Subject: Air gripper for our pick-and-place robots

Hello,

We run our own assembly cells and pay for every repair. We need 500 a year of a pneumatic angular two-jaw gripper. Each jaw should swing 90°, 180° together, so that open fingers lie clear of the work. Parts weigh up to 1 kg, on fingers reaching up to 50 mm from the hinge. Fingers are made for one part each. If the air fails, the part must stay held.

At 5.5 bar we need 3.4 N m on each jaw when gripping and 0.35 N m anywhere in its swing. It opens or closes in 0.2 s, ten cycles a minute, two shifts a day, in a clean, dry hall. The air is filtered and unoiled, up to 8 bar. Empty jaws should start at 0.7 bar for setting up. A jam can put 13.6 N m on one closed jaw about its hinge, or 6.8 N m sideways. Our setters must be able to limit the opening anywhere from 0 to 90°.

It has to fit what we have:
- Base: four M5 screws on 29 x 18 mm, two 4 mm dowels 29 mm apart.
- Back: the same on 29 x 19.05 mm, centred 22.2 mm above the base.
- Air: two M5 fittings in front, 8.5 mm right of centre, 6.35 and 23.8 mm up.
- Fingers: 8 mm wide, M4 screws 4 and 12 mm from the jaw's tip.
- Sometimes two 4 mm barrel sensors, for open and closed.

Without fingers, fittings and sensors, keep it within 32 mm thick, 90 mm tall, 80 mm across the swinging jaws, and 225 g.

We can pay about €250 each. We want to change seals at our own bench with hand tools. A small machine shop with mills and lathes will build it: no money for casting tools, and one fitter with an arbor press.

Regards,
Maintenance and Automation

**Design reasoning**

**What the gripper has to withstand**

1. **Load cases.** At 50 mm, 3.4 N m gives 68 N per finger. With friction of 0.2 on two faces, that holds 27 N against a 1 kg part's 9.8 N. The jam is harsher: 13.6 N m on one jaw sizes the linkage, and 8 bar sizes the cylinder's closure.

**Holding a part with no air**

2. **A toggle, not a rack.** A rack turning each jaw 90° in a 12.7 mm stroke needs a pinion of 8.1 mm radius. Half of a 162 N thrust then gives 0.66 N m, a fifth of the grip asked for, and it lets go when the air fails. A toggle multiplies force just where the jaws meet the part, and locks past dead centre.

3. **Toggle geometry.** The jaws hinge 15.25 mm either side of centre. Each has a tail pin 5.8 mm below its hinge and 0.75 mm outward. Links of 7.5 mm join these to a crosshead with pins 8.7 mm from centre. Dead centre comes about 2° beyond parallel, and the crosshead lands about 0.2 mm later. Fingers must therefore be cut or shimmed to meet the part 1.6° beyond parallel, each set back 0.7 mm at 25.4 mm from the hinge.

4. **A 20 mm bore.** In mid-swing the crosshead moves only 5.5 mm per radian of jaw. A 16 mm bore with a 5 mm rod gives 100 N at 5.5 bar, so 50 N x 5.5 mm = 0.28 N m per jaw, too little even before friction. A 20 mm bore gives 162 N closing and 0.45 N m.

**Keeping a jammed jaw from bending the rod**

5. **A guided crosshead.** The jam puts 13.6 N m / 5.8 mm = 2.3 kN into one link. If only the rod resisted it, 4.6 mm above the bush, the rod would see about 900 MPa. So two lugs on the crosshead run in grooves in the slot walls. They bear on about 13 mm², at 180 MPa. A cross pin, free in the crosshead, lets it follow the grooves rather than fight the rod.

6. **Jaws, links and pins.** The jaws are 42CrMo4, which can be hardened round the hinge and carries the jam's 195 MPa against a yield of about 650 MPa. Links and crosshead are phosphor bronze: under grease, the links turn on hardened pins and the crosshead's lugs slide in the anodised grooves. The links bear about 30 MPa at rated grip. The hinges are 3 mm dowels held in both walls. Slot walls 8 mm thick carry the sideways moment and keep the link pins in.

**Fitting cylinder, ports and slot into one block**

7. **One milled body.** A bolted-on cylinder adds a joint to seal and align. A casting needs a die that the budget excludes, and still needs every bore machined. Sawn 6061-T6 bar serves the €250 aim. The block is 39 x 28 x 57.15 mm.

8. **An off-centre bore.** With the bore in the middle, the lower port's drill would break into the plug's bore. Moving the bore 1 mm back leaves 0.4 mm of wall there and 3 mm behind the piston.

9. **Seals that go in uncut.** Recess, plug bore and piston bore step from 22 to 20.8 to 20 mm, with a 20° ramp leading into each of the last two. The 1.2 mm air passages lie outside the seals' paths. A four-lobed piston ring, squeezed only 10%, keeps friction low for starting at 0.7 bar.

10. **A closure for the bench.** A retaining ring holds the plug against 0.8 MPa x 340 mm² = 272 N. A threaded plug would cost another large thread. An M3 screw draws this one out.

**Setting the opening and seeing the jaws**

11. **A stop on top.** A stop through the base would be buried under the host's plate. A steel bridge across the slot carries a 1/4-28 screw and lock nut instead. About 12 turns cover 0 to 90°.

12. **Sensors that watch a jaw.** A magnet in the piston would add a part and show the jaws only through the linkage. Two slit clamps aim the 4 mm barrels at the right jaw's steel edge. Each slides on its single screw.

**Making 500 a year**

- Body: milled and bored from bar, hard anodised. Bores, rod-seal groove and bush seat are cut in one set-up, so they share an axis.
- Jaws: milled from pre-hardened bar, hardened round the pivot, then ground on the sides and in both pin holes.
- Links and crosshead: milled. Paired holes are reamed in one set-up, since their spacing sets the jaws parallel.
- Rod, piston, bush and plug: turned. Fits that must run true share a chucking. The piston's two puller holes are then drilled and tapped on the mill.
- Bridge and clamps: milled. The clamp's slit is sawn last, so the seat is reamed in solid metal.
- Label: laser-cut film, with no die to buy.
- Bought: dowels, needle rollers, seals, ring, screws and nut. Standard hardened pins save grinding our own.

**Assembly and service**

1. Press in the bush from the slot; snap in the rod seal from below.
2. On the bench, pin rod, crosshead, links and jaws together.
3. Lower this group into the slot and press in the hinge pins.
4. Push the piston with its rings onto the rod from below, and drive its M3 screw. The cross pin stops the rod turning.
5. Fit plug, O-ring and retaining ring.
6. Fit bridge, stop screw, nut, clamps and label, then test on air.

Two tubes run to the host's valve, which should rest in the closing position. A stop then shuts open jaws, even on a hand, so the cell's guards must be checked before use. There is no wiring except the sensors' own leads.

**Check against the email**

- Held without air: the links stand past centre with correctly shimmed fingers; to be tested. Once locked, the grip is only 0.15° of spring per jaw, so with stiff fingers a part 0.13 mm thinner, 25.4 mm from the hinge, is loose: part tolerance and finger spring must be worked out first. Missed for a part that stops the jaws at parallel: air alone holds it. The upper port therefore needs a pilot-operated check valve with a hand vent; how long it holds, and whether it releases at 0.7 bar, are to be tested. Even with the host's air off, the air it traps can shut the jaws on a hand that frees a part, so the part must be propped and the air vented first.
- 3.4 N m grip: 81 N x 56 mm per radian gives 4.5 N m before friction; to be tested.
- 0.35 N m in the swing: 0.45 N m before friction; to be tested.
- 1 kg at 50 mm: 27 N of friction if the grip torque is reached; to be tested with it. Of this, 17 N is left for the robot's acceleration, which we need from you.
- 0.2 s: the piston averages 64 mm/s, which asks about 18 m/s of air in the passages; to be tested.
- Start at 0.7 bar: to be tested, empty. Releasing a locked part takes 2 x 590 N x 0.22 / 7.5 = 35 N before friction, so more than 1.1 bar.
- 8 bar: strength met, with about 8 MPa on the ring's lip, where 6061-T6 yields at about 240; tightness to be tested.
- Jam: to be tested, both ways. About the hinge it puts 180 MPa on the lugs, 160 MPa across a link's eye, about 195 MPa in the jaw. Static strength needs drawn bronze bar and a proof test. The lugs are the hardest-worked faces.
- Opening limit, 0 to 90°: met in travel. At 0° the nut has only 2.5 mm of screw to grip, so its hold there is to be tested.
- Interfaces: met, with holes and ports drawn at your sizes (29 x 18 and 29 x 19.05 mm), for air fittings with studs up to 4 mm long and a gasket; yours must be measured.
- Size: met, at 28.2 of 32 mm thick, 77.7 of 90 mm tall with the stop at 90°, and 72.4 of 80 mm across the swing. The stop screw then stands 31 mm above the hinges, so work between the fingers must stay beyond it.
- Mass: met, 198 of 225 g.
- Sensors: to be tested. The side one is expected to see openings from about 23°, using a spare hole. Missed for smaller openings, which go unseen. Must these be sensed too?
- Two-shift wear: to be tested. The slot has no dust cover. In unoiled air the seals run on their assembly grease alone, which is still to be specified.
- Seals with hand tools: met for the plug. To be tested for the piston, which two long M3 screws in its underside draw off the rod, one each side so that it stays square in the bore. Without their threads it would have to be blown off with air at the upper port, which can shoot it at the fitter. Air trapped by the check valve can do the same once the piston's screw is undone, so it must be vented by hand before the plug comes out. Missed for the rod seal, which needs the hinge pins driven out and pressed back. Would you accept a punch and a bench vice for that?
- €250: not costed. Bar stock, bought pins and the ring-held plug serve it, but quotes must settle it, also for the hardening, grinding and coating that your shop must send out.
- The bridge, stop and clamp screws are inch sizes, so fitters need two sets of keys.

**To do next**

The model that follows still lacks the valve. All three steps hold up its release, as sensing small openings would change the clamp or the body's holes.

1. Pick the valve, then cut the air on a part gripped at parallel.
2. Hear from you about the hinge pins.
3. Hear from you about small openings and the robot's acceleration.

design.py (build123d, millimetres) builds the pieces and their assembly, and ends with product, the parts list, where each made piece names the folder of its shop programs. Its other words: bodies: what moves as one, the first standing still; joins: how the copies of a body hold; joints: a tree, each at 0 in the pose drawn; after: joints that move first; holds_by: the pair that keeps a setting, or hand, or load; flexible: thin and springy; stops: copies that meet at the end of a range; loops: pins that close a linkage; order: each copy with the way it comes from, and how far; show: about six seconds of the product at work; stands: false if it is held, hung or bolted down; mounted: what a wall, door or bench holds; comes_out: pulls right out; part_of: the larger machine; carries: the load of its use; yearly: how many are made in a year; spec: the ratings, loads, sizes and flows of such a product; drives: what moves each axis; tools: tool points with their payload.

FILE: design.py
"""Pneumatic 180 degree angular gripper with a 20 mm piston and a toggle drive."""

import math

from build123d import *


# Body
BODY_W, BODY_D, BODY_H = 39, 28, 57.15
BODY_CHAMFER = 0.8
LEAD_IN = 0.3
TAP_LEAD = 0.2  # a small tapped hole's mouth, over its thread
SLOT_W, SLOT_DEPTH = 12.04, 22  # leaves the jaws 0.06 of side play once both are coated
SLOT_FLOOR = BODY_H - SLOT_DEPTH
GUIDE_W, GUIDE_Y = 4, 7.35  # a square groove in each slot wall centres the crosshead
GUIDE_R, GUIDE_END = 4, 0.05  # the grooves run out just above the slot's floor
GUIDE_MOUTH, GUIDE_MOUTH_Y = 5.6, 5  # their lead-ins lie under the bridge
PIVOT_X, PIVOT_Z = 15.25, 46.55
PIVOT_MOUTH = 3.9
DRILL_POINT = 140

# Cylinder, from the base up: recess, plug's bore and piston's bore narrow by two ramps, each wider at its mouth than the ring that enters
BORE, BORE_TOP = 20, 26.4
BORE_Y = 1  # behind the middle, which leaves the front wall room for the ports' taps
RAMP_STEP, RAMP_ANGLE = 0.4, 20
PLUG_BORE, PLUG_BORE_TOP = BORE + 2 * RAMP_STEP, 7.4
RECESS_D, RECESS_DEPTH = 22, 2.7
RING_D, RING_T = 23, 1  # DIN 472 ring for a 22 bore
RING_GROOVE_Z, RING_GROOVE_W = 0.8, 1.1  # the lip is thinner than the standard's 1.5, and bears only 270 N

# The rod seal snaps into a half-open groove in the bore's roof, and is picked out again for service; the bush above it stays in
SEAL_MOUTH, SEAL_LEDGE = 7.4, 1
SEAL_GROOVE, SEAL_GROOVE_L, ROD_SEAL_L = 9, 2.8, 2.5
BUSH_SEAT, BUSH_PRESS, BUSH_FLANGE_D, BUSH_FLANGE, BUSH_CHAMFER = 7, 0.03, 9, 0.8, 0.2  # its flange lies on the slot's floor, and is the closed stop

# Threads: major diameter, pitch, tap drill
M3, M4, M5 = (3, 0.5, 2.5), (4, 0.7, 3.3), (5, 0.8, 4.2)
UNC4, UNC6, UNF14 = (2.845, 0.635, 2.25), (3.505, 0.794, 2.75), (6.35, 0.907, 5.5)  # 4-40, 6-32, 1/4-28

# Air ports for M5 x 0.8 fittings: the lower one opens the jaws, the upper one closes them
PORT_X, PORT_Z = 8.5, (6.35, 23.8)
PORT_TAP, PORT_DRILL = 5.1, 6.3  # 3.9 of full thread, for a stud of 4 with its gasket
PASSAGE_D, PASSAGE_DEPTH = 1.2, 11.5
PASSAGE_Z = (6.75, 25.1)  # into the plug's bore above its O-ring, and above the piston seal's travel: no seal crosses either, even at assembly

# Mounting faces at the base and the back: four M5 screws and two ISO 8734 4 mm dowels each
MOUNT_X, BASE_PITCH, BACK_PITCH, BACK_Z = 29, 18, 19.05, 22.2
MOUNT_TAP, MOUNT_DRILL = 8, 9.3
DOWEL_D, DOWEL_DEPTH, DOWEL_DRILL, DOWEL_PILOT = 4, 5, 5.6, 3.8

# Pins: the pivots are hardened dowels, pressed into the body; jaws and links turn on their pins.
# All pins and both guide grooves are packed with MoS2 grease for life
PIN_D, PIN_PRESS, PIN_PLAY = 3, 0.03, 0.015
PIVOT_PIN_L = 26
LINK_PIN_D, LINK_PIN_L = 3.49, 11.8  # needle rollers, lightly pressed into the forks and then kept in by the slot's walls
LINK_EYE, FORK_HOLE = 3.5, 3.47

# Jaw, about its pivot
JAW_W, JAW_OUT, JAW_IN = 11.94, 4, 6
JAW_TIP = 67.1 - PIVOT_Z
TAIL_L, TAIL_IN, TAIL_R, HEEL_R = 8.8, 2.5, 2.5, 0.5
SHOULDER_Z, THROAT_Z, THROAT_R = 2.5, -1.5, 3.2  # room for the crosshead's ear
CHANNEL_W, CHANNEL_DEPTH, CHANNEL_L, RELIEF_R = 8, 3, 16, 1.6  # seats an 8 mm finger
FINGER_HOLES = (JAW_TIP - 4, JAW_TIP - 12)  # M4 for the finger
FORK_W = 6.2
FORK_R, FORK_SLOPE, FORK_GAP, FORK_RUN = 9, 13, 0.15, 7  # the fork's roof slopes up over the link

# Toggle: dead centre comes with the free jaws 2 degrees beyond parallel; the crosshead lands 0.25 past it and locks them
CRANK_X, CRANK_Z = 0.75, -5.8
LINK_L, LINK_R, LINK_T = 7.5, 3, 6
LINK_WAIST, LINK_BLEND, LINK_LEAD = 3.6, 3, 0.2  # it fits either way round and either way up
OPEN = 90

# Crosshead, from its underside
EAR_X, EAR_Z, EAR_R = 8.7, 4.6, 3
CROSS_W, HUB_L, HUB_W, CROSS_FILLET = 11.8, 9.1, 9.6, 1.8
LUG_PLAY, LUG_Y, LUG_LEAD = 0.055, 7.2, 0.9  # 0.03 of that play is left once the grooves are coated
SADDLE_D, SADDLE_Z = 7, 6.8  # a closed flat face for the stop screw's point
SOCKET_D, SOCKET_DEPTH = 5.05, 5.3  # blind, for the rod

# Rod: it comes in from above, through the bush and the heel of its seal. Its cross pin lets the crosshead follow the grooves,
# and keeps the rod from turning while the piston screw is tightened or undone
ROD_D, ROD_PLAY, ROD_CHAMFER = 5, 0.05, 0.2
ROD_LEAD, ROD_LEAD_ANGLE = 1.2, 15
ROD_TAP, ROD_DRILL = 6.5, 8
ROD_END, ROD_PIN_Z = SOCKET_DEPTH - 0.1, 2.7  # above the crosshead's underside
ROD_PIN_D, ROD_PIN_L, ROD_PIN_PRESS, ROD_PIN_PLAY = 2.5, 10, 0.02, 0.02
ROD_PIN_SINK = 4  # the lead-in of its hole runs out in the fork's round root

# Piston
PISTON_D = 19.85
PISTON_LOW = 7  # its underside at the closed stop
PISTON_LAND, PISTON_GROOVE_D, PISTON_GROOVE_W, PISTON_T = 1.4, 16.8, 2.2, 4.6  # the bore squeezes the ring 10% onto this groove, so that the piston starts at 0.7 bar
PISTON_HUB_D, PISTON_H, PISTON_FLOOR = 10, 6.2, 2.9
PISTON_HOLE, PISTON_SINK = 3.2, 6.8
PISTON_PULL_PITCH, PISTON_PULL_TAP, PISTON_PULL_DRILL = 11.8, 2.4, 3.2  # two M3 screws draw the piston off its rod for service; blind, so that no air leaks through
PISTON_SCREW_L, PISTON_SCREW_HEAD = 8, 6.72  # ISO 10642 M3, tightened to 0.7 N m with removable thread locker
X_RING_CORD = 1.78
HUB_RING_BORE, HUB_RING_CORD = 4.8, 1  # seals the piston on the rod
HUB_GROOVE_Z, HUB_GROOVE_D, HUB_GROOVE_W = 4.1, 6.6, 1.35
CLOSED_Z = SLOT_FLOOR + BUSH_FLANGE
ROD_L = CLOSED_Z + ROD_END - PISTON_LOW - PISTON_FLOOR

# Bore plug
PLUG_PLAY, PLUG_FLANGE, PLUG_H = 0.1, 0.8, 4.2
PLUG_GROOVE_Z, PLUG_GROOVE_D, PLUG_GROOVE_W = 1.7, 18.4, 1.9
PLUG_BOSS_D, PLUG_BOSS_H, PULLER_TAP, PULLER_DRILL = 7, 1.6, 3.5, 4.4  # an M3 screw draws the plug for service
O_RING_BORE, O_RING_CORD = 18, 1.5

# Bridge and stroke adjuster
BRIDGE_W, BRIDGE_H = 10.2, 7.2
TONGUE_W, TONGUE_H = SLOT_W - 0.1, 0.6  # locates the bridge in the slot
BRIDGE_SCREW_Y, BRIDGE_HOLE, BRIDGE_CBORE, BRIDGE_CBORE_DEPTH = 10, 3.8, 6.8, 3.6
BRIDGE_TAP, BRIDGE_DRILL = 7.3, 8.6
BRIDGE_SCREW = dict(d=UNC6[0], length=9.5, head=5.74, key=2.78)
STOP_L, STOP_KEY = 22.2, 3.175
STOP_POINT = 3.2  # flat point to ASME B18.3
STOP_TOP = 74.3  # set for 56 degrees a jaw; 4 turns out give the full 90
NUT_FLATS, NUT_H = 11.11, 5.56

# Sensor clamp, about the middle of its screw's slot; x runs toward the seat for a 4 mm barrel sensor
CLAMP_L, CLAMP_W, CLAMP_H, CLAMP_HEEL = 14.1, 6, 9.525, 4.4
SEAT_D, SEAT_X, SEAT_Z = 4.05, 6.7, 5.7
SLIT_W, SLIT_HINGE = 1.5, 1.6
CLAMP_SLOT, CLAMP_TRAVEL = 3, 2  # it slides so far each way to set the switching point
CLAMP_TAP, CLAMP_DRILL = 5.8, 6.9  # one screw holds the clamp down and draws it onto a sensor: 0.4 N m on a sensor, 0.1 N m and its nylon patch with the seat empty
CLAMP_SCREW = dict(d=UNC4[0], length=14.3, head=4.65, key=2.38)
CLAMP_Y = (BODY_D - CLAMP_W) / 2
TOP_CLAMP_X, TOP_CLAMP_SET = 15.1, -1  # slid until the seat's axis lies on the parallel jaw
SIDE_CLAMP_Z = 40
SPARE_CLAMP_Z = 51  # a second hole for the side clamp, for small openings

# Label
LABEL_W, LABEL_H, LABEL_T, LABEL_R, LABEL_Z = 25.4, 12, 0.2, 2, 48.5

BOTTOM = (Align.CENTER, Align.CENTER, Align.MIN)
TOP = (Align.CENTER, Align.CENTER, Align.MAX)


def tail_pin(angle):
    """x and z of the right jaw's tail pin, with the jaw opened by angle."""
    c, s = math.cos(math.radians(angle)), math.sin(math.radians(angle))
    return PIVOT_X + CRANK_X * c + CRANK_Z * s, PIVOT_Z - CRANK_X * s + CRANK_Z * c


def crosshead_z(angle):
    """Height of the crosshead's underside, with the jaws opened by angle."""
    x, z = tail_pin(angle)
    return z + math.sqrt(LINK_L**2 - (x - EAR_X) ** 2) - EAR_Z


def point_length(d):
    return d / 2 / math.tan(math.radians(DRILL_POINT / 2))


def blind_hole(d, depth, drill, drilled, mouth=None, flat=False):
    """A tapped or reamed hole that runs down from z = 0, with its drilled end and its lead-in."""
    lead = (mouth - d) / 2 if mouth else LEAD_IN
    outline = [(0, 0), (d / 2 + lead, 0), (d / 2, -lead), (d / 2, -depth), (drill / 2, -depth), (drill / 2, -drilled), (0, -drilled - (0 if flat else point_length(drill)))]
    return turned(outline)


def turned(outline):
    """A solid of revolution about z, from (radius, z) corners."""
    with BuildPart(mode=Mode.PRIVATE) as solid:
        with BuildSketch(Plane.XZ):
            Polygon(*outline, align=None)
        revolve(axis=Axis.Z)
    return solid.part


def lead_ins(d, length, lead=LEAD_IN):
    """A through hole about z = 0, chamfered at both mouths."""
    r, h = d / 2, length / 2
    return turned([(0, -h), (r + lead, -h), (r, lead - h), (r, h - lead), (r + lead, h), (0, h)])


BASE_FACE = Plane((0, 0, 0), x_dir=(1, 0, 0), z_dir=(0, 0, -1))
TOP_FACE = Plane.XY.offset(BODY_H)
FRONT_FACE = Plane.XZ.offset(BODY_D / 2)
BACK_FACE = Plane((0, BODY_D / 2, BACK_Z), x_dir=(1, 0, 0), z_dir=(0, 1, 0))
TOP_CLAMP = Plane((TOP_CLAMP_X, CLAMP_Y, BODY_H), x_dir=(-1, 0, 0), z_dir=(0, 0, 1))
SIDE_CLAMP = Plane((BODY_W / 2, -CLAMP_Y, SIDE_CLAMP_Z), x_dir=(0, 0, 1), z_dir=(1, 0, 0))
SPARE_CLAMP = SIDE_CLAMP.shift_origin((BODY_W / 2, -CLAMP_Y, SPARE_CLAMP_Z))
BORE_AXIS = Pos(0, BORE_Y)

RAMP_L = RAMP_STEP / math.tan(math.radians(RAMP_ANGLE))
SEAL_LOW = BORE_TOP + SEAL_LEDGE
SEAL_TOP = SEAL_LOW + SEAL_GROOVE_L
BUSH_L = SLOT_FLOOR - SEAL_TOP
GUIDE_LOW = SLOT_FLOOR + GUIDE_END + GUIDE_R
ROD_TIP = ROD_D - ROD_PLAY - 2 * ROD_LEAD * math.tan(math.radians(ROD_LEAD_ANGLE))
FORK_NORMAL = Vector(math.sin(math.radians(FORK_SLOPE)), math.cos(math.radians(FORK_SLOPE)))
FORK_START = Vector(CRANK_X, CRANK_Z) - FORK_NORMAL * (FORK_R - LINK_R - FORK_GAP)
FORK_END = FORK_START + Vector(-FORK_NORMAL.Y, FORK_NORMAL.X) * FORK_RUN
JAW_OUTLINE = [(JAW_OUT, JAW_TIP, 0), (JAW_OUT, -TAIL_L, HEEL_R), (-TAIL_IN, -TAIL_L, TAIL_R), (-TAIL_IN, THROAT_Z, THROAT_R), (-JAW_IN, SHOULDER_Z, 0), (-JAW_IN, JAW_TIP, 0)]


def make_body():
    cylinder = turned([
        (0, 0), (RECESS_D / 2 + LEAD_IN, 0), (RECESS_D / 2, LEAD_IN),
        (RECESS_D / 2, RING_GROOVE_Z), (RING_D / 2, RING_GROOVE_Z), (RING_D / 2, RING_GROOVE_Z + RING_GROOVE_W), (RECESS_D / 2, RING_GROOVE_Z + RING_GROOVE_W),
        (RECESS_D / 2, RECESS_DEPTH), (PLUG_BORE / 2 + RAMP_STEP, RECESS_DEPTH), (PLUG_BORE / 2, RECESS_DEPTH + RAMP_L),
        (PLUG_BORE / 2, PLUG_BORE_TOP), (BORE / 2, PLUG_BORE_TOP + RAMP_L), (BORE / 2, BORE_TOP),
        (SEAL_MOUTH / 2 + LEAD_IN, BORE_TOP), (SEAL_MOUTH / 2, BORE_TOP + LEAD_IN), (SEAL_MOUTH / 2, SEAL_LOW), (SEAL_GROOVE / 2, SEAL_LOW), (SEAL_GROOVE / 2, SEAL_TOP),
        (BUSH_SEAT / 2, SEAL_TOP), (BUSH_SEAT / 2, SLOT_FLOOR - LEAD_IN), (BUSH_SEAT / 2 + LEAD_IN, SLOT_FLOOR), (0, SLOT_FLOOR)])
    guide_mouth = turned([(0, -GUIDE_MOUTH / 2), (GUIDE_MOUTH / 2, 0), (0, 0)])
    mount_hole = blind_hole(M5[0], MOUNT_TAP, M5[2], MOUNT_DRILL, flat=True)
    dowel_hole = blind_hole(DOWEL_D, DOWEL_DEPTH, DOWEL_PILOT, DOWEL_DRILL)
    port = blind_hole(M5[0], PORT_TAP, M5[2], PORT_DRILL, mouth=M5[0] + TAP_LEAD, flat=True)
    bridge_hole = blind_hole(UNC6[0], BRIDGE_TAP, UNC6[2], BRIDGE_DRILL, mouth=UNC6[0] + TAP_LEAD)
    clamp_hole = blind_hole(UNC4[0], CLAMP_TAP, UNC4[2], CLAMP_DRILL, mouth=UNC4[0] + TAP_LEAD)
    pivot_hole = lead_ins(PIN_D - PIN_PRESS, BODY_D, (PIVOT_MOUTH - PIN_D + PIN_PRESS) / 2)
    with BuildPart() as body:
        Box(BODY_W, BODY_D, BODY_H, align=BOTTOM)
        chamfer(body.edges().filter_by(Axis.Y).group_by(Axis.Z)[-1], BODY_CHAMFER)
        with BuildSketch() as plan:
            Rectangle(BODY_W, BODY_D)
            chamfer(plan.vertices(), BODY_CHAMFER)
        extrude(amount=BODY_H, mode=Mode.INTERSECT)
        # Jaw slot with the two guide grooves
        with BuildSketch(TOP_FACE):
            Rectangle(BODY_W, SLOT_W)
        extrude(amount=-SLOT_DEPTH, mode=Mode.SUBTRACT)
        with BuildSketch(Plane.YZ):
            with Locations((0, GUIDE_LOW - GUIDE_R)):
                RectangleRounded(2 * GUIDE_Y, SLOT_DEPTH + GUIDE_R, GUIDE_R, align=(Align.CENTER, Align.MIN))
        extrude(amount=GUIDE_W / 2, both=True, mode=Mode.SUBTRACT)
        with BuildSketch(Plane.YZ):
            with Locations((0, BODY_H - LEAD_IN)):
                Trapezoid(SLOT_W + 2 * LEAD_IN, LEAD_IN, 45, rotation=180, align=(Align.CENTER, Align.MAX))
        extrude(amount=BODY_W / 2, both=True, mode=Mode.SUBTRACT)
        with Locations(BORE_AXIS):
            add(cylinder, mode=Mode.SUBTRACT)
        with Locations(Plane.XZ):
            with Locations((PIVOT_X, PIVOT_Z), (-PIVOT_X, PIVOT_Z)):
                add(pivot_hole, mode=Mode.SUBTRACT)
        with Locations(FRONT_FACE):
            with Locations(*[(PORT_X, z) for z in PORT_Z]):
                add(port, mode=Mode.SUBTRACT)
            with Locations(*[(PORT_X, z) for z in PASSAGE_Z]):
                Cylinder(PASSAGE_D / 2, PASSAGE_DEPTH, align=TOP, mode=Mode.SUBTRACT)
        for face, pitch in ((BASE_FACE, BASE_PITCH), (BACK_FACE, BACK_PITCH)):
            with Locations(face):
                with GridLocations(MOUNT_X, pitch, 2, 2):
                    add(mount_hole, mode=Mode.SUBTRACT)
                with GridLocations(MOUNT_X, 0, 2, 1):
                    add(dowel_hole, mode=Mode.SUBTRACT)
        with Locations(TOP_FACE):
            with GridLocations(0, 2 * BRIDGE_SCREW_Y, 1, 2):
                add(bridge_hole, mode=Mode.SUBTRACT)
            with GridLocations(0, 2 * GUIDE_MOUTH_Y, 1, 2):
                add(guide_mouth, mode=Mode.SUBTRACT)
        with Locations(TOP_CLAMP, SIDE_CLAMP, SPARE_CLAMP):
            add(clamp_hole, mode=Mode.SUBTRACT)
    return body.part


def make_jaw():
    pivot_hole, pin_hole = lead_ins(PIN_D + PIN_PLAY, JAW_W), lead_ins(FORK_HOLE, JAW_W)
    relief_z = JAW_TIP - CHANNEL_L + RELIEF_R
    with BuildPart() as jaw:
        with BuildSketch(Plane.XZ) as side:
            Polygon(*[(x, z) for x, z, _ in reversed(JAW_OUTLINE)], align=None)
            for x, z, radius in JAW_OUTLINE:
                if radius:
                    fillet(side.vertices().sort_by_distance((x, z, 0))[0], radius)
        extrude(amount=JAW_W / 2, both=True)
        # A finger channel on each face, with reliefs for a square-cornered finger
        for x, way in ((JAW_OUT, -1), (-JAW_IN, 1)):
            with BuildSketch(Plane.YZ.offset(x)):
                with Locations((0, relief_z)):
                    Rectangle(CHANNEL_W, CHANNEL_L, align=(Align.CENTER, Align.MIN))
                    with GridLocations(CHANNEL_W - 2 * RELIEF_R, 0, 2, 1):
                        Circle(RELIEF_R)
            extrude(amount=way * CHANNEL_DEPTH, mode=Mode.SUBTRACT)
        # Fork for the link
        with BuildSketch(Plane.XZ):
            with Locations((FORK_START + FORK_END) / 2):
                SlotCenterToCenter(FORK_RUN, 2 * FORK_R, rotation=-FORK_SLOPE)
        extrude(amount=FORK_W / 2, both=True, mode=Mode.SUBTRACT)
        with Locations(Plane.XZ):
            add(pivot_hole, mode=Mode.SUBTRACT)
            with Locations((CRANK_X, CRANK_Z)):
                add(pin_hole, mode=Mode.SUBTRACT)
        with Locations(Plane.YZ):
            with Locations(*[(0, z) for z in FINGER_HOLES]):
                Hole(M4[0] / 2)
    return jaw.part


def make_link():
    pin_hole = lead_ins(LINK_EYE, LINK_T, LINK_LEAD)
    with BuildPart() as link:
        with BuildSketch() as outline:
            Rectangle(LINK_L, LINK_WAIST)
            with GridLocations(LINK_L, 0, 2, 1):
                Circle(LINK_R)
            fillet(outline.vertices().filter_by_position(Axis.X, -LINK_L / 2, LINK_L / 2), LINK_BLEND)
        extrude(amount=LINK_T / 2, both=True)
        chamfer(link.faces().filter_by(Plane.XY).edges(), LEAD_IN)
        with GridLocations(LINK_L, 0, 2, 1):
            add(pin_hole, mode=Mode.SUBTRACT)
    return link.part


def crosshead_plan():
    """A bar with two square guide lugs and a fork at each end."""
    length = 2 * (EAR_X + EAR_R)
    with BuildSketch(mode=Mode.PRIVATE) as plan:
        Rectangle(length, CROSS_W)
        Rectangle(GUIDE_W - LUG_PLAY, 2 * LUG_Y)
        with GridLocations(HUB_L + length, 0, 2, 1):
            RectangleRounded(length, FORK_W, CROSS_FILLET, mode=Mode.SUBTRACT)
    return plan.sketch


def make_crosshead():
    plan, low, height = crosshead_plan(), EAR_Z - EAR_R, EAR_Z + EAR_R
    with BuildPart() as cross:
        extrude(plan, amount=height, dir=(0, 0, 1))
        # Round ears, and the hub that lands on the bush's flange
        with BuildSketch(Plane.XZ):
            with Locations((0, EAR_Z)):
                SlotCenterToCenter(2 * EAR_X, 2 * EAR_R)
            Rectangle(HUB_L, EAR_Z, align=(Align.CENTER, Align.MIN))
        extrude(amount=BODY_D / 2, both=True, mode=Mode.INTERSECT)
        # The lugs stand evenly about the link pins' height, and lead with a chamfer
        with BuildSketch(Plane.YZ):
            Polygon((0, 0), (HUB_W / 2, 0), (HUB_W / 2, low), (LUG_Y - LUG_LEAD, low), (LUG_Y, low + LUG_LEAD), (LUG_Y, height), (0, height), align=None)
            mirror(about=Plane.YZ)
        extrude(amount=BODY_W / 2, both=True, mode=Mode.INTERSECT)
        with Locations((0, 0, SADDLE_Z)):
            Cylinder(SADDLE_D / 2, height, align=BOTTOM, mode=Mode.SUBTRACT)
        with Locations(BORE_AXIS):
            with Locations(BASE_FACE):
                CounterSinkHole(SOCKET_D / 2, SOCKET_D / 2 + LEAD_IN, SOCKET_DEPTH, counter_sink_angle=90)
        with Locations(Plane.YZ.offset((HUB_L + ROD_PIN_SINK - ROD_PIN_D) / 2 - LEAD_IN)):
            with Locations((BORE_Y, ROD_PIN_Z)):
                CounterSinkHole((ROD_PIN_D + ROD_PIN_PLAY) / 2, ROD_PIN_SINK / 2, counter_sink_angle=90)
        with Locations(Plane.XZ.offset(CROSS_W / 2)):
            with Locations((EAR_X, EAR_Z), (-EAR_X, EAR_Z)):
                CounterSinkHole(FORK_HOLE / 2, FORK_HOLE / 2 + LEAD_IN, counter_sink_angle=90)
    return cross.part


def make_rod():
    r = (ROD_D - ROD_PLAY) / 2
    screw_hole = blind_hole(M3[0], ROD_TAP, M3[2], ROD_DRILL, mouth=M3[0] + TAP_LEAD)
    with BuildPart() as rod:
        with BuildSketch(Plane.XZ):
            Polygon((0, 0), (ROD_TIP / 2, 0), (r, ROD_LEAD), (r, ROD_L - ROD_CHAMFER), (r - ROD_CHAMFER, ROD_L), (0, ROD_L), align=None)
        revolve(axis=Axis.Z)
        with Locations(BASE_FACE):
            add(screw_hole, mode=Mode.SUBTRACT)
        with Locations(Plane.YZ):
            with Locations((0, ROD_L - ROD_END + ROD_PIN_Z)):
                Hole((ROD_PIN_D - ROD_PIN_PRESS) / 2)
    return rod.part


def make_piston():
    r, groove, hub = PISTON_D / 2, PISTON_LAND + PISTON_GROOVE_W, PISTON_HUB_D / 2
    pilot, hub_groove = ROD_D / 2, HUB_GROOVE_Z + HUB_GROOVE_W
    puller_hole = blind_hole(M3[0], PISTON_PULL_TAP, M3[2], PISTON_PULL_DRILL, mouth=M3[0] + TAP_LEAD)
    with BuildPart() as piston:
        with BuildSketch(Plane.XZ):
            Polygon((PISTON_SINK / 2, 0), (r - LEAD_IN, 0), (r, LEAD_IN), (r, PISTON_LAND), (PISTON_GROOVE_D / 2, PISTON_LAND), (PISTON_GROOVE_D / 2, groove), (r, groove),
                    (r, PISTON_T - LEAD_IN), (r - LEAD_IN, PISTON_T), (hub, PISTON_T), (hub, PISTON_H - LEAD_IN), (hub - LEAD_IN, PISTON_H),
                    (pilot + ROD_CHAMFER, PISTON_H), (pilot, PISTON_H - ROD_CHAMFER), (pilot, hub_groove), (HUB_GROOVE_D / 2, hub_groove), (HUB_GROOVE_D / 2, HUB_GROOVE_Z), (pilot, HUB_GROOVE_Z),
                    (pilot, PISTON_FLOOR), (PISTON_HOLE / 2, PISTON_FLOOR), (PISTON_HOLE / 2, (PISTON_SINK - PISTON_HOLE) / 2), align=None)
        revolve(axis=Axis.Z)
        with Locations(BASE_FACE):
            with GridLocations(PISTON_PULL_PITCH, 0, 2, 1):
                add(puller_hole, mode=Mode.SUBTRACT)
    return piston.part


def make_rod_bush():
    """The flange's underside is z = 0."""
    with BuildPart() as bush:
        Cylinder((BUSH_SEAT + BUSH_PRESS) / 2, BUSH_L, align=TOP)
        Cylinder(BUSH_FLANGE_D / 2, BUSH_FLANGE, align=BOTTOM)
        Hole(ROD_D / 2)
        ends = bush.edges().filter_by(GeomType.CIRCLE).group_by(Axis.Z)
        chamfer(ends[0] + ends[-1], BUSH_CHAMFER)
    return bush.part


def make_bore_plug():
    flange, head, groove = (RECESS_D - PLUG_PLAY) / 2, (PLUG_BORE - PLUG_PLAY) / 2, PLUG_GROOVE_Z + PLUG_GROOVE_W
    boss = PLUG_BOSS_D / 2
    puller_hole = blind_hole(M3[0], PULLER_TAP, M3[2], PULLER_DRILL, mouth=M3[0] + TAP_LEAD)
    with BuildPart() as plug:
        with BuildSketch(Plane.XZ):
            Polygon((0, -PLUG_BOSS_H), (boss - LEAD_IN, -PLUG_BOSS_H), (boss, LEAD_IN - PLUG_BOSS_H), (boss, 0), (flange, 0), (flange, PLUG_FLANGE), (head, PLUG_FLANGE),
                    (head, PLUG_GROOVE_Z), (PLUG_GROOVE_D / 2, PLUG_GROOVE_Z), (PLUG_GROOVE_D / 2, groove), (head, groove),
                    (head, PLUG_H - LEAD_IN), (head - LEAD_IN, PLUG_H), (0, PLUG_H), align=None)
        revolve(axis=Axis.Z)
        with Locations(BASE_FACE.offset(PLUG_BOSS_H)):
            add(puller_hole, mode=Mode.SUBTRACT)
    return plug.part


def make_bridge():
    with BuildPart() as bridge:
        Box(BRIDGE_W, BODY_D, BRIDGE_H, align=BOTTOM)
        chamfer(bridge.edges().filter_by(Axis.Z), LEAD_IN)
        chamfer(bridge.edges().group_by(Axis.Z)[-1], LEAD_IN)
        Box(BRIDGE_W, TONGUE_W, TONGUE_H, align=TOP)
        with Locations((0, 0, BRIDGE_H)):
            Hole(UNF14[0] / 2)
            with GridLocations(0, 2 * BRIDGE_SCREW_Y, 1, 2):
                CounterBoreHole(BRIDGE_HOLE / 2, BRIDGE_CBORE / 2, BRIDGE_CBORE_DEPTH)
    return bridge.part


def make_sensor_clamp():
    with BuildPart() as clamp:
        with Locations((-CLAMP_HEEL, 0)):
            Box(CLAMP_L, CLAMP_W, CLAMP_H, align=(Align.MIN, Align.CENTER, Align.MIN))
        chamfer(clamp.edges().filter_by(Axis.Z), LEAD_IN)
        chamfer(clamp.edges().group_by(Axis.Z)[-1], LEAD_IN)
        with BuildSketch(Plane.XZ):
            with Locations((SEAT_X, SEAT_Z)):
                Circle(SEAT_D / 2)
            with Locations((SLIT_HINGE - CLAMP_HEEL, SEAT_Z)):
                Rectangle(CLAMP_L, SLIT_W, align=(Align.MIN, Align.CENTER))
        extrude(amount=CLAMP_W / 2, both=True, mode=Mode.SUBTRACT)
        with BuildSketch():
            SlotCenterToCenter(2 * CLAMP_TRAVEL, CLAMP_SLOT)
        extrude(amount=CLAMP_H, mode=Mode.SUBTRACT)
    return clamp.part


def make_label():
    with BuildPart() as label:
        with BuildSketch():
            RectangleRounded(LABEL_W, LABEL_H, LABEL_R)
        extrude(amount=LABEL_T)
    return label.part


# Bought parts


def make_dowel(d, length):
    with BuildPart() as dowel:
        Cylinder(d / 2, length, align=BOTTOM)
        chamfer(dowel.edges().filter_by(GeomType.CIRCLE), d / 10)
    return dowel.part


def make_cap_screw(d, length, head, key):
    with BuildPart() as screw:
        Cylinder(head / 2, d, align=BOTTOM)
        Cylinder(d / 2, length, align=TOP)
        rims = screw.edges().filter_by(GeomType.CIRCLE).sort_by(Axis.Z)
        chamfer([rims[0], rims[-1]], d / 10)
        with BuildSketch(Plane.XY.offset(d)):
            RegularPolygon(key / 2, 6, major_radius=False)
        extrude(amount=-0.55 * d, mode=Mode.SUBTRACT)
    return screw.part


def make_piston_screw():
    r, head = M3[0] / 2, PISTON_SCREW_HEAD / 2
    with BuildPart() as screw:
        with BuildSketch(Plane.XZ):
            Polygon((0, 0), (0, -PISTON_SCREW_L), (r - 0.3, -PISTON_SCREW_L), (r, 0.3 - PISTON_SCREW_L), (r, r - head), (head, 0), align=None)
        revolve(axis=Axis.Z)
        with BuildSketch():
            RegularPolygon(1, 6, major_radius=False)
        extrude(amount=-1.3, mode=Mode.SUBTRACT)
    return screw.part


def make_stop_screw():
    with BuildPart() as screw:
        Cylinder(UNF14[0] / 2, STOP_L, align=TOP)
        chamfer(screw.edges().sort_by(Axis.Z)[0], (UNF14[0] - STOP_POINT) / 2)
        chamfer(screw.edges().sort_by(Axis.Z)[-1], 0.6)
        with BuildSketch():
            RegularPolygon(STOP_KEY / 2, 6, major_radius=False)
        extrude(amount=-4, mode=Mode.SUBTRACT)
    return screw.part


def make_lock_nut():
    r, cone = NUT_FLATS / 2, math.tan(math.radians(30))
    with BuildPart() as nut:
        with BuildSketch():
            RegularPolygon(r, 6, major_radius=False)
        extrude(amount=NUT_H)
        with BuildSketch(Plane.XZ):
            Polygon((UNF14[0] / 2, 0), (r - 0.2, 0), (r + 1.8, 2 * cone), (r + 1.8, NUT_H - 2 * cone), (r - 0.2, NUT_H), (UNF14[0] / 2, NUT_H), align=None)
        revolve(axis=Axis.Z, mode=Mode.INTERSECT)
    return nut.part


def make_piston_seal():
    """Four-lobed ring, at the diameter that it takes in its groove."""
    lobe = X_RING_CORD / 5
    with BuildPart() as seal:
        with BuildSketch(Plane.XZ):
            with Locations(((BORE + PISTON_GROOVE_D) / 4, 0)):
                Rectangle(X_RING_CORD - lobe, X_RING_CORD - lobe)
                with GridLocations(X_RING_CORD - 2 * lobe, X_RING_CORD - 2 * lobe, 2, 2):
                    Circle(lobe)
        revolve(axis=Axis.Z)
    return seal.part


def make_rod_seal():
    """U-cup with its heel at z = 0 and its lips, drawn free, toward the bore."""
    inner, outer, flare = ROD_D / 2, SEAL_GROOVE / 2, 0.2
    with BuildPart() as seal:
        with BuildSketch(Plane.XZ):
            Polygon((inner, 0), (inner - flare, 0.4 - ROD_SEAL_L), (inner + 0.4, -ROD_SEAL_L), (inner + 0.8, -1.3), (outer - 0.8, -1.3),
                    (outer - 0.4, -ROD_SEAL_L), (outer + flare, 0.4 - ROD_SEAL_L), (outer, 0), align=None)
        revolve(axis=Axis.Z)
    return seal.part


def make_o_ring(bore, cord):
    with BuildPart() as ring:
        Torus((bore + cord) / 2, cord / 2)
    return ring.part


def make_retaining_ring():
    r, eye = RING_D / 2, 8.9
    with BuildPart() as ring:
        with BuildSketch():
            Circle(r)
            with Locations((0.6, 0)):
                Circle(r - 1.9, mode=Mode.SUBTRACT)
            with PolarLocations(eye, 2, -25, 50, endpoint=True):
                Circle(2)
                Circle(1, mode=Mode.SUBTRACT)
            Polygon((0, 0), (2 * r, -0.42 * r), (2 * r, 0.42 * r), align=None, mode=Mode.SUBTRACT)
        extrude(amount=RING_T)
    return ring.part


# Places with the jaws parallel
CROSS_Z = crosshead_z(0)
STROKE_DOWN, STROKE_UP = CLOSED_Z - CROSS_Z, crosshead_z(OPEN) - CROSS_Z
PISTON_Z = PISTON_LOW - STROKE_DOWN
TAIL_X, TAIL_Z = tail_pin(0)
EAR_PIN_Z = CROSS_Z + EAR_Z
LINK_TILT = math.degrees(math.atan2(EAR_PIN_Z - TAIL_Z, TAIL_X - EAR_X))
PLUG_Z = RECESS_DEPTH - PLUG_FLANGE
BRIDGE_TOP = BODY_H + BRIDGE_H
STROKE_SET = STOP_TOP - STOP_L - SADDLE_Z - CROSS_Z

if __name__ == "__main__":
    jaw, link, clamp = make_jaw(), make_link(), make_sensor_clamp()
    pivot_pin, link_pin = make_dowel(PIN_D, PIVOT_PIN_L), make_dowel(LINK_PIN_D, LINK_PIN_L)
    bridge_screw, clamp_screw = make_cap_screw(**BRIDGE_SCREW), make_cap_screw(**CLAMP_SCREW)
    sides, clamps = (Rot(0, 0, 0), Rot(0, 0, 180)), (TOP_CLAMP.location, SIDE_CLAMP.location)
    assembly = Compound(children=[
        Location((0, 0, 0)) * make_body(),  # Body-1
        *[side * Pos(PIVOT_X, 0, PIVOT_Z) * jaw for side in sides],  # Jaw
        *[side * Pos(PIVOT_X, PIVOT_PIN_L / 2, PIVOT_Z) * Rot(90, 0, 0) * pivot_pin for side in sides],  # Pivot pin
        *[side * Pos((EAR_X + TAIL_X) / 2, 0, (EAR_PIN_Z + TAIL_Z) / 2) * Rot(0, LINK_TILT, 0) * Rot(90, 0, 0) * link for side in sides],  # Link
        *[side * Pos(x, LINK_PIN_L / 2, z) * Rot(90, 0, 0) * link_pin for x, z in ((EAR_X, EAR_PIN_Z), (TAIL_X, TAIL_Z)) for side in sides],  # Link pin
        Pos(0, 0, CROSS_Z) * make_crosshead(),  # Crosshead-1
        Pos(0, BORE_Y, PISTON_Z + PISTON_FLOOR) * make_rod(),  # Rod-1
        Pos(-ROD_PIN_L / 2, BORE_Y, CROSS_Z + ROD_PIN_Z) * Rot(0, 90, 0) * make_dowel(ROD_PIN_D, ROD_PIN_L),  # Rod pin-1
        Pos(0, BORE_Y, PISTON_Z) * make_piston(),  # Piston-1
        Pos(0, BORE_Y, PISTON_Z + (PISTON_SINK - PISTON_SCREW_HEAD) / 2) * Rot(180, 0, 0) * make_piston_screw(),  # Piston screw-1
        Pos(0, BORE_Y, PISTON_Z + PISTON_LAND + PISTON_GROOVE_W / 2) * make_piston_seal(),  # Piston seal-1
        Pos(0, BORE_Y, PISTON_Z + HUB_GROOVE_Z + HUB_GROOVE_W / 2) * make_o_ring(HUB_RING_BORE, HUB_RING_CORD),  # Piston O-ring-1
        Pos(0, BORE_Y, SEAL_TOP) * make_rod_seal(),  # Rod seal-1
        Pos(0, BORE_Y, SLOT_FLOOR) * make_rod_bush(),  # Rod bush-1
        Pos(0, BORE_Y, PLUG_Z) * make_bore_plug(),  # Bore plug-1
        Pos(0, BORE_Y, PLUG_Z + PLUG_GROOVE_Z + PLUG_GROOVE_W / 2) * make_o_ring(O_RING_BORE, O_RING_CORD),  # Plug O-ring-1
        Pos(0, BORE_Y, PLUG_Z - RING_T) * make_retaining_ring(),  # Retaining ring-1
        Pos(0, 0, BODY_H) * make_bridge(),  # Bridge-1
        *[side * Pos(0, -BRIDGE_SCREW_Y, BRIDGE_TOP - BRIDGE_CBORE_DEPTH) * bridge_screw for side in sides],  # Bridge screw
        Pos(0, 0, STOP_TOP) * make_stop_screw(),  # Stop screw-1
        Pos(0, 0, BRIDGE_TOP) * make_lock_nut(),  # Lock nut-1
        TOP_CLAMP.location * Pos(TOP_CLAMP_SET, 0) * clamp,  # Sensor clamp-1
        SIDE_CLAMP.location * clamp,  # Sensor clamp-2
        *[place * Pos(0, 0, CLAMP_H) * clamp_screw for place in clamps],  # Clamp screw
        FRONT_FACE.location * Pos(0, LABEL_Z) * make_label(),  # Label-1
    ])


def thread(size, start, end, male=False):
    return {"male": male, "d": size[0], "pitch": size[1], "from": list(start), "to": list(end)}


RATED_BAR, TOP_BAR, STROKE_SECONDS = 5.5, 8, 0.2
THRUST = RATED_BAR / 10 * math.pi * (BORE**2 - ROD_D**2) / 4  # closing; opening gives 173 N
# The toggle grips and locks beyond parallel. Play (0.17 degrees) and spring (0.15) leave the loaded, locked jaws at GRIP_ANGLE.
GRIP_TORQUE, GRIP_ANGLE = 3400, -1.6  # N mm on each jaw: 133 N at 25.4
SWING_TORQUE = 350  # N mm on each jaw anywhere in its swing
STATIC_MY, STATIC_MX = 13.6, 6.8  # N m on one jaw with the toggle locked, about its pivot and across it; the first puts 180 MPa on the lugs and 160 across a link's eye
# Turning the stop screw from STOP_IN to STOP_OUT sets any opening from 0 to 90 degrees, and its nut locks it at each.
# Nothing ends its travel at STOP_OUT: it can be taken right out, and the crosshead then lands on the bridge 0.3 further on
STOP_IN, STOP_OUT = (360 * travel / UNF14[1] for travel in (-STROKE_SET, STROKE_UP - STROKE_SET))
NUT_OFF = 12 * 360
WIDE_OPEN = {"opening stop": STOP_OUT, "lock nut": -STOP_OUT}

# No electrics: a four-way valve on the host machine feeds the two ports at 0.7 to 8 bar, and its stop circuit rests that valve on the upper, closing one.
# The two clamps take optional 4 mm sensors, which look at the right jaw and are set by sliding their clamp. The top one is 55% covered at parallel and 70% when locked.
# The side one sees openings from 65 degrees in the middle of its slot, 55 to 90 when slid up (as the stop's 56 degrees need), and 23 to 70 on the spare hole.
product = {
    "name": "Pneumatic 180 degree angular gripper, 20 mm bore",
    "yearly": 500,
    "pieces": {
        "Body": {"folder": "body", "material": "aluminium 6061-T6", "finish": "#47424b anodised"},
        "Jaw": {"folder": "jaw", "material": "alloy steel 42CrMo4", "finish": "#bab8c0 nickel"},
        "Link": {"folder": "link", "material": "phosphor bronze", "finish": "bronze"},
        "Crosshead": {"folder": "crosshead", "material": "phosphor bronze", "finish": "bronze"},
        "Rod": {"folder": "rod", "material": "stainless steel 303", "finish": "stainless steel"},
        "Piston": {"folder": "piston", "material": "aluminium 6061-T6", "finish": "aluminium"},
        "Rod bush": {"folder": "rod_bush", "material": "phosphor bronze", "finish": "bronze"},
        "Bore plug": {"folder": "bore_plug", "material": "aluminium 6061-T6", "finish": "#47424b anodised"},
        "Bridge": {"folder": "bridge", "material": "steel C45", "finish": "blackened steel", "threads": [thread(UNF14, (0, 0, -TONGUE_H), (0, 0, BRIDGE_H))]},
        "Sensor clamp": {"folder": "sensor_clamp", "material": "aluminium 7075-T6", "finish": "#47424b anodised"},
        "Label": {"folder": "label", "material": "PET", "finish": "#403b41 plastic"},
        "Pivot pin": {"bought": f"hardened dowel pin ISO 8734 {PIN_D} m6 x {PIVOT_PIN_L}", "material": "bearing steel 100Cr6", "finish": "steel", "grams": 1.4},
        "Link pin": {"bought": f"hardened needle roller DIN 5402 {LINK_EYE} x {LINK_PIN_L}, graded {LINK_PIN_D}", "material": "bearing steel 100Cr6", "finish": "steel", "grams": 0.88},
        "Rod pin": {"bought": f"ISO2338 {ROD_PIN_D}x{ROD_PIN_L}"},
        "Piston screw": {"bought": f"ISO10642 M3x{PISTON_SCREW_L}"},
        "Plug O-ring": {"bought": f"ORING {O_RING_BORE}x{O_RING_CORD}", "material": "rubber NBR"},
        "Piston O-ring": {"bought": f"ORING {HUB_RING_BORE}x{HUB_RING_CORD}", "material": "rubber NBR"},
        "Piston seal": {"bought": "X-ring seal AS568-017, 17.17 x 1.78, NBR 70", "material": "rubber NBR", "finish": "black rubber", "grams": 0.2},
        "Rod seal": {"bought": "U-cup rod seal 5 x 9 x 2.5, NBR 70", "material": "rubber NBR", "finish": "black rubber", "grams": 0.1},
        "Retaining ring": {"bought": "internal circlip DIN 472 22 x 1", "material": "spring steel", "finish": "blackened steel", "grams": 1, "flexible": True},
        "Bridge screw": {"bought": "socket head cap screw 6-32 x 3/8 with nylon patch, ASME B18.3", "material": "alloy steel 42CrMo4", "finish": "blackened steel", "grams": 1.2,
                         "threads": [thread(UNC6, (0, 0, 0), (0, 0, -BRIDGE_SCREW["length"]), male=True)]},
        "Clamp screw": {"bought": "socket head cap screw 4-40 x 9/16 with nylon patch, ASME B18.3", "material": "stainless steel 304", "finish": "stainless steel", "grams": 0.9,
                        "threads": [thread(UNC4, (0, 0, 0), (0, 0, -CLAMP_SCREW["length"]), male=True)]},
        "Stop screw": {"bought": "flat point socket set screw 1/4-28 x 7/8, ASME B18.3", "material": "alloy steel 42CrMo4", "finish": "blackened steel", "grams": 4.3,
                       "threads": [thread(UNF14, (0, 0, 0), (0, 0, -STOP_L), male=True)]},
        "Lock nut": {"bought": "hex nut 1/4-28, ASME B18.2.2", "material": "stainless steel 304", "finish": "stainless steel", "grams": 3.2,
                     "threads": [thread(UNF14, (0, 0, 0), (0, 0, NUT_H))]},
    },
    "bodies": {
        "frame": ["Body-1"],
        "piston": ["Piston-1", "Piston seal-1", "Piston O-ring-1", "Piston screw-1", "Rod-1", "Rod pin-1", "Crosshead-1", "Link pin-1", "Link pin-2"],
        "right link": ["Link-1"],
        "left link": ["Link-2"],
        "right jaw": ["Jaw-1", "Link pin-3"],
        "left jaw": ["Jaw-2", "Link pin-4"],
        "stop screw": ["Stop screw-1"],
        "lock nut": ["Lock nut-1"],
    },
    "joins": [
        ["Pivot pin-1", "Body-1", "press"], ["Pivot pin-2", "Body-1", "press"], ["Rod bush-1", "Body-1", "press"],
        ["Rod pin-1", "Rod-1", "press"],
        ["Link pin-1", "Crosshead-1", "press"], ["Link pin-2", "Crosshead-1", "press"], ["Link pin-3", "Jaw-1", "press"], ["Link pin-4", "Jaw-2", "press"],
        ["Label-1", "Body-1", "glue"],
    ],
    "joints": [
        {"name": "stroke", "type": "slide", "on": "frame", "moves": "piston", "at": [0, BORE_Y, PISTON_Z], "axis": [0, 0, 1], "range": [STROKE_DOWN, STROKE_UP], "after": WIDE_OPEN},
        {"name": "right jaw", "type": "hinge", "on": "frame", "moves": "right jaw", "at": [PIVOT_X, 0, PIVOT_Z], "axis": [0, 1, 0], "range": [-2, OPEN], "after": WIDE_OPEN},
        {"name": "left jaw", "type": "hinge", "on": "frame", "moves": "left jaw", "at": [-PIVOT_X, 0, PIVOT_Z], "axis": [0, -1, 0], "range": [-2, OPEN], "after": WIDE_OPEN},
        {"name": "right link", "type": "hinge", "on": "piston", "moves": "right link", "at": [EAR_X, 0, EAR_PIN_Z], "axis": [0, 1, 0]},
        {"name": "left link", "type": "hinge", "on": "piston", "moves": "left link", "at": [-EAR_X, 0, EAR_PIN_Z], "axis": [0, -1, 0]},
        {"name": "opening stop", "type": "screw", "on": "frame", "moves": "stop screw", "at": [0, 0, BRIDGE_TOP], "axis": [0, 0, 1], "pitch": UNF14[1], "range": [STOP_IN, STOP_OUT],
         "after": {"lock nut": -STOP_IN}, "holds_by": ["Lock nut-1", "Bridge-1"]},
        {"name": "lock nut", "type": "screw", "on": "stop screw", "moves": "lock nut", "at": [0, 0, BRIDGE_TOP], "axis": [0, 0, 1], "pitch": UNF14[1], "range": [-STOP_OUT, NUT_OFF],
         "after": {"opening stop": STOP_OUT}, "comes_out": True, "holds_by": ["Lock nut-1", "Bridge-1"]},
    ],
    "loops": [
        {"between": ["right link", "right jaw"], "at": [TAIL_X, 0, TAIL_Z], "axis": [0, 1, 0]},
        {"between": ["left link", "left jaw"], "at": [-TAIL_X, 0, TAIL_Z], "axis": [0, 1, 0]},
    ],
    "stops": [
        {"joint": "stroke", "at": STROKE_DOWN, "between": ["Crosshead-1", "Rod bush-1"]},
        {"joint": "stroke", "at": STROKE_UP, "between": ["Crosshead-1", "Stop screw-1"]},
        {"joint": "opening stop", "at": STOP_IN, "between": ["Stop screw-1", "Crosshead-1"]},
    ],
    "drives": [{"joint": "stroke", "by": ["Body-1", "Piston-1"], "rated": round(THRUST), "peak": round(THRUST * TOP_BAR / RATED_BAR), "speed": round((STROKE_UP - STROKE_DOWN) / STROKE_SECONDS)}],
    "tools": [{"on": "Jaw-1", "at": [PIVOT_X - JAW_IN, 0, PIVOT_Z + JAW_TIP], "payload_kg": 1}],
    "order": [
        {"put": ["Body-1"]},
        {"put": ["Rod bush-1"], "from": [0, 0, 1], "travel": 30},
        {"put": ["Rod seal-1"], "from": [0, 0, -1], "travel": 40},
        {"group": "toggle", "steps": [
            {"put": ["Crosshead-1"]},
            {"put": ["Rod-1"], "from": [0, 0, -1], "travel": 10},
            {"put": ["Rod pin-1"], "from": [1, 0, 0], "travel": 20},
            {"put": ["Link-1", "Link-2"], "from": [0, 0, 1], "travel": 15},
            {"put": ["Link pin-1", "Link pin-2"], "from": [0, -1, 0], "travel": 20},
            {"put": ["Jaw-1"], "from": [1, 0, 0], "travel": 20},
            {"put": ["Jaw-2"], "from": [-1, 0, 0], "travel": 20},
            {"put": ["Link pin-3", "Link pin-4"], "from": [0, -1, 0], "travel": 20},
        ]},
        {"put": ["@toggle"], "from": [0, 0, 1], "travel": 50},
        {"put": ["Pivot pin-1", "Pivot pin-2"], "from": [0, -1, 0], "travel": 35},
        {"group": "piston", "steps": [
            {"put": ["Piston-1"]},
            {"put": ["Piston O-ring-1"], "from": [0, 0, 1], "travel": 10},
            {"put": ["Piston seal-1"], "from": [0, 0, -1], "travel": 10},
        ]},
        {"put": ["@piston"], "from": [0, 0, -1], "travel": 20},
        {"put": ["Piston screw-1"], "from": [0, 0, -1], "travel": 20},
        {"group": "plug", "steps": [{"put": ["Bore plug-1"]}, {"put": ["Plug O-ring-1"], "from": [0, 0, 1], "travel": 10}]},
        {"put": ["@plug"], "from": [0, 0, -1], "travel": 10},
        {"put": ["Retaining ring-1"], "from": [0, 0, -1], "travel": 10},
        {"put": ["Bridge-1"], "from": [0, 0, 1], "travel": 20},
        {"put": ["Bridge screw-1", "Bridge screw-2"], "from": [0, 0, 1], "travel": 20},
        {"put": ["Stop screw-1"], "from": [0, 0, 1], "travel": 20},
        {"put": ["Lock nut-1"], "from": [0, 0, 1], "travel": 15},
        {"put": ["Sensor clamp-1"], "from": [0, 0, 1], "travel": 20},
        {"put": ["Clamp screw-1"], "from": [0, 0, 1], "travel": 25},
        {"put": ["Sensor clamp-2"], "from": [1, 0, 0], "travel": 10},
        {"put": ["Clamp screw-2"], "from": [1, 0, 0], "travel": 20},
        {"put": ["Label-1"], "from": [0, -1, 0], "travel": 5},
    ],
    "show": [
        {"move": {"stroke": STROKE_SET}, "seconds": 0.7},
        {"move": {"stroke": STROKE_DOWN}, "seconds": 0.7},
        {"move": WIDE_OPEN, "seconds": 1},
        {"move": {"stroke": STROKE_UP}, "seconds": 1.1},
        {"move": {"stroke": STROKE_DOWN}, "seconds": 1.1},
        {"move": {"stroke": STROKE_UP}, "seconds": 0.7},
        {"move": {"stroke": STROKE_DOWN}, "seconds": 0.7},
    ],
    "stands": False,
    "mounted": ["Body-1"],
    "part_of": "pick-and-place robot",
    "carries": [{"on": ["Jaw-1", "Jaw-2"], "newtons": 222}],
    "spec": {
        "grams": 198,
        "size": [None, BODY_D, None],
        "mates": [["Body-1", "M5"], ["Jaw-1", "M4"], ["Jaw-2", "M4"]],
        "work": [{"drive": "stroke", "by": "fluid", "out": name, "travel": angle, "newtons": torque, "rated": round(THRUST)}
                 for angle, torque in ((GRIP_ANGLE, GRIP_TORQUE), (OPEN, SWING_TORQUE)) for name in ("right jaw", "left jaw")],
        "loads": [
            {"in": "Body-1", "bar": TOP_BAR},
            {"joint": "right jaw", "newton_metres": STATIC_MY},
            {"joint": "left jaw", "newton_metres": STATIC_MY},
            {"on": "Jaw-1", "newtons": round(1000 * STATIC_MX / JAW_TIP), "way": [0, 1, 0], "at": [PIVOT_X, -JAW_W / 2, PIVOT_Z + JAW_TIP]},
        ],
        "flows": [
            {"of": "air", "bar": TOP_BAR, "in": [PORT_X, 1 - BODY_D / 2, PORT_Z[0]], "out": [0, BORE_Y, PASSAGE_Z[0]], "bore": 1},
            {"of": "air", "bar": TOP_BAR, "in": [PORT_X, 1 - BODY_D / 2, PORT_Z[1]], "out": [0, BORE / 3, PORT_Z[1]], "bore": 1},
        ],
    },
}
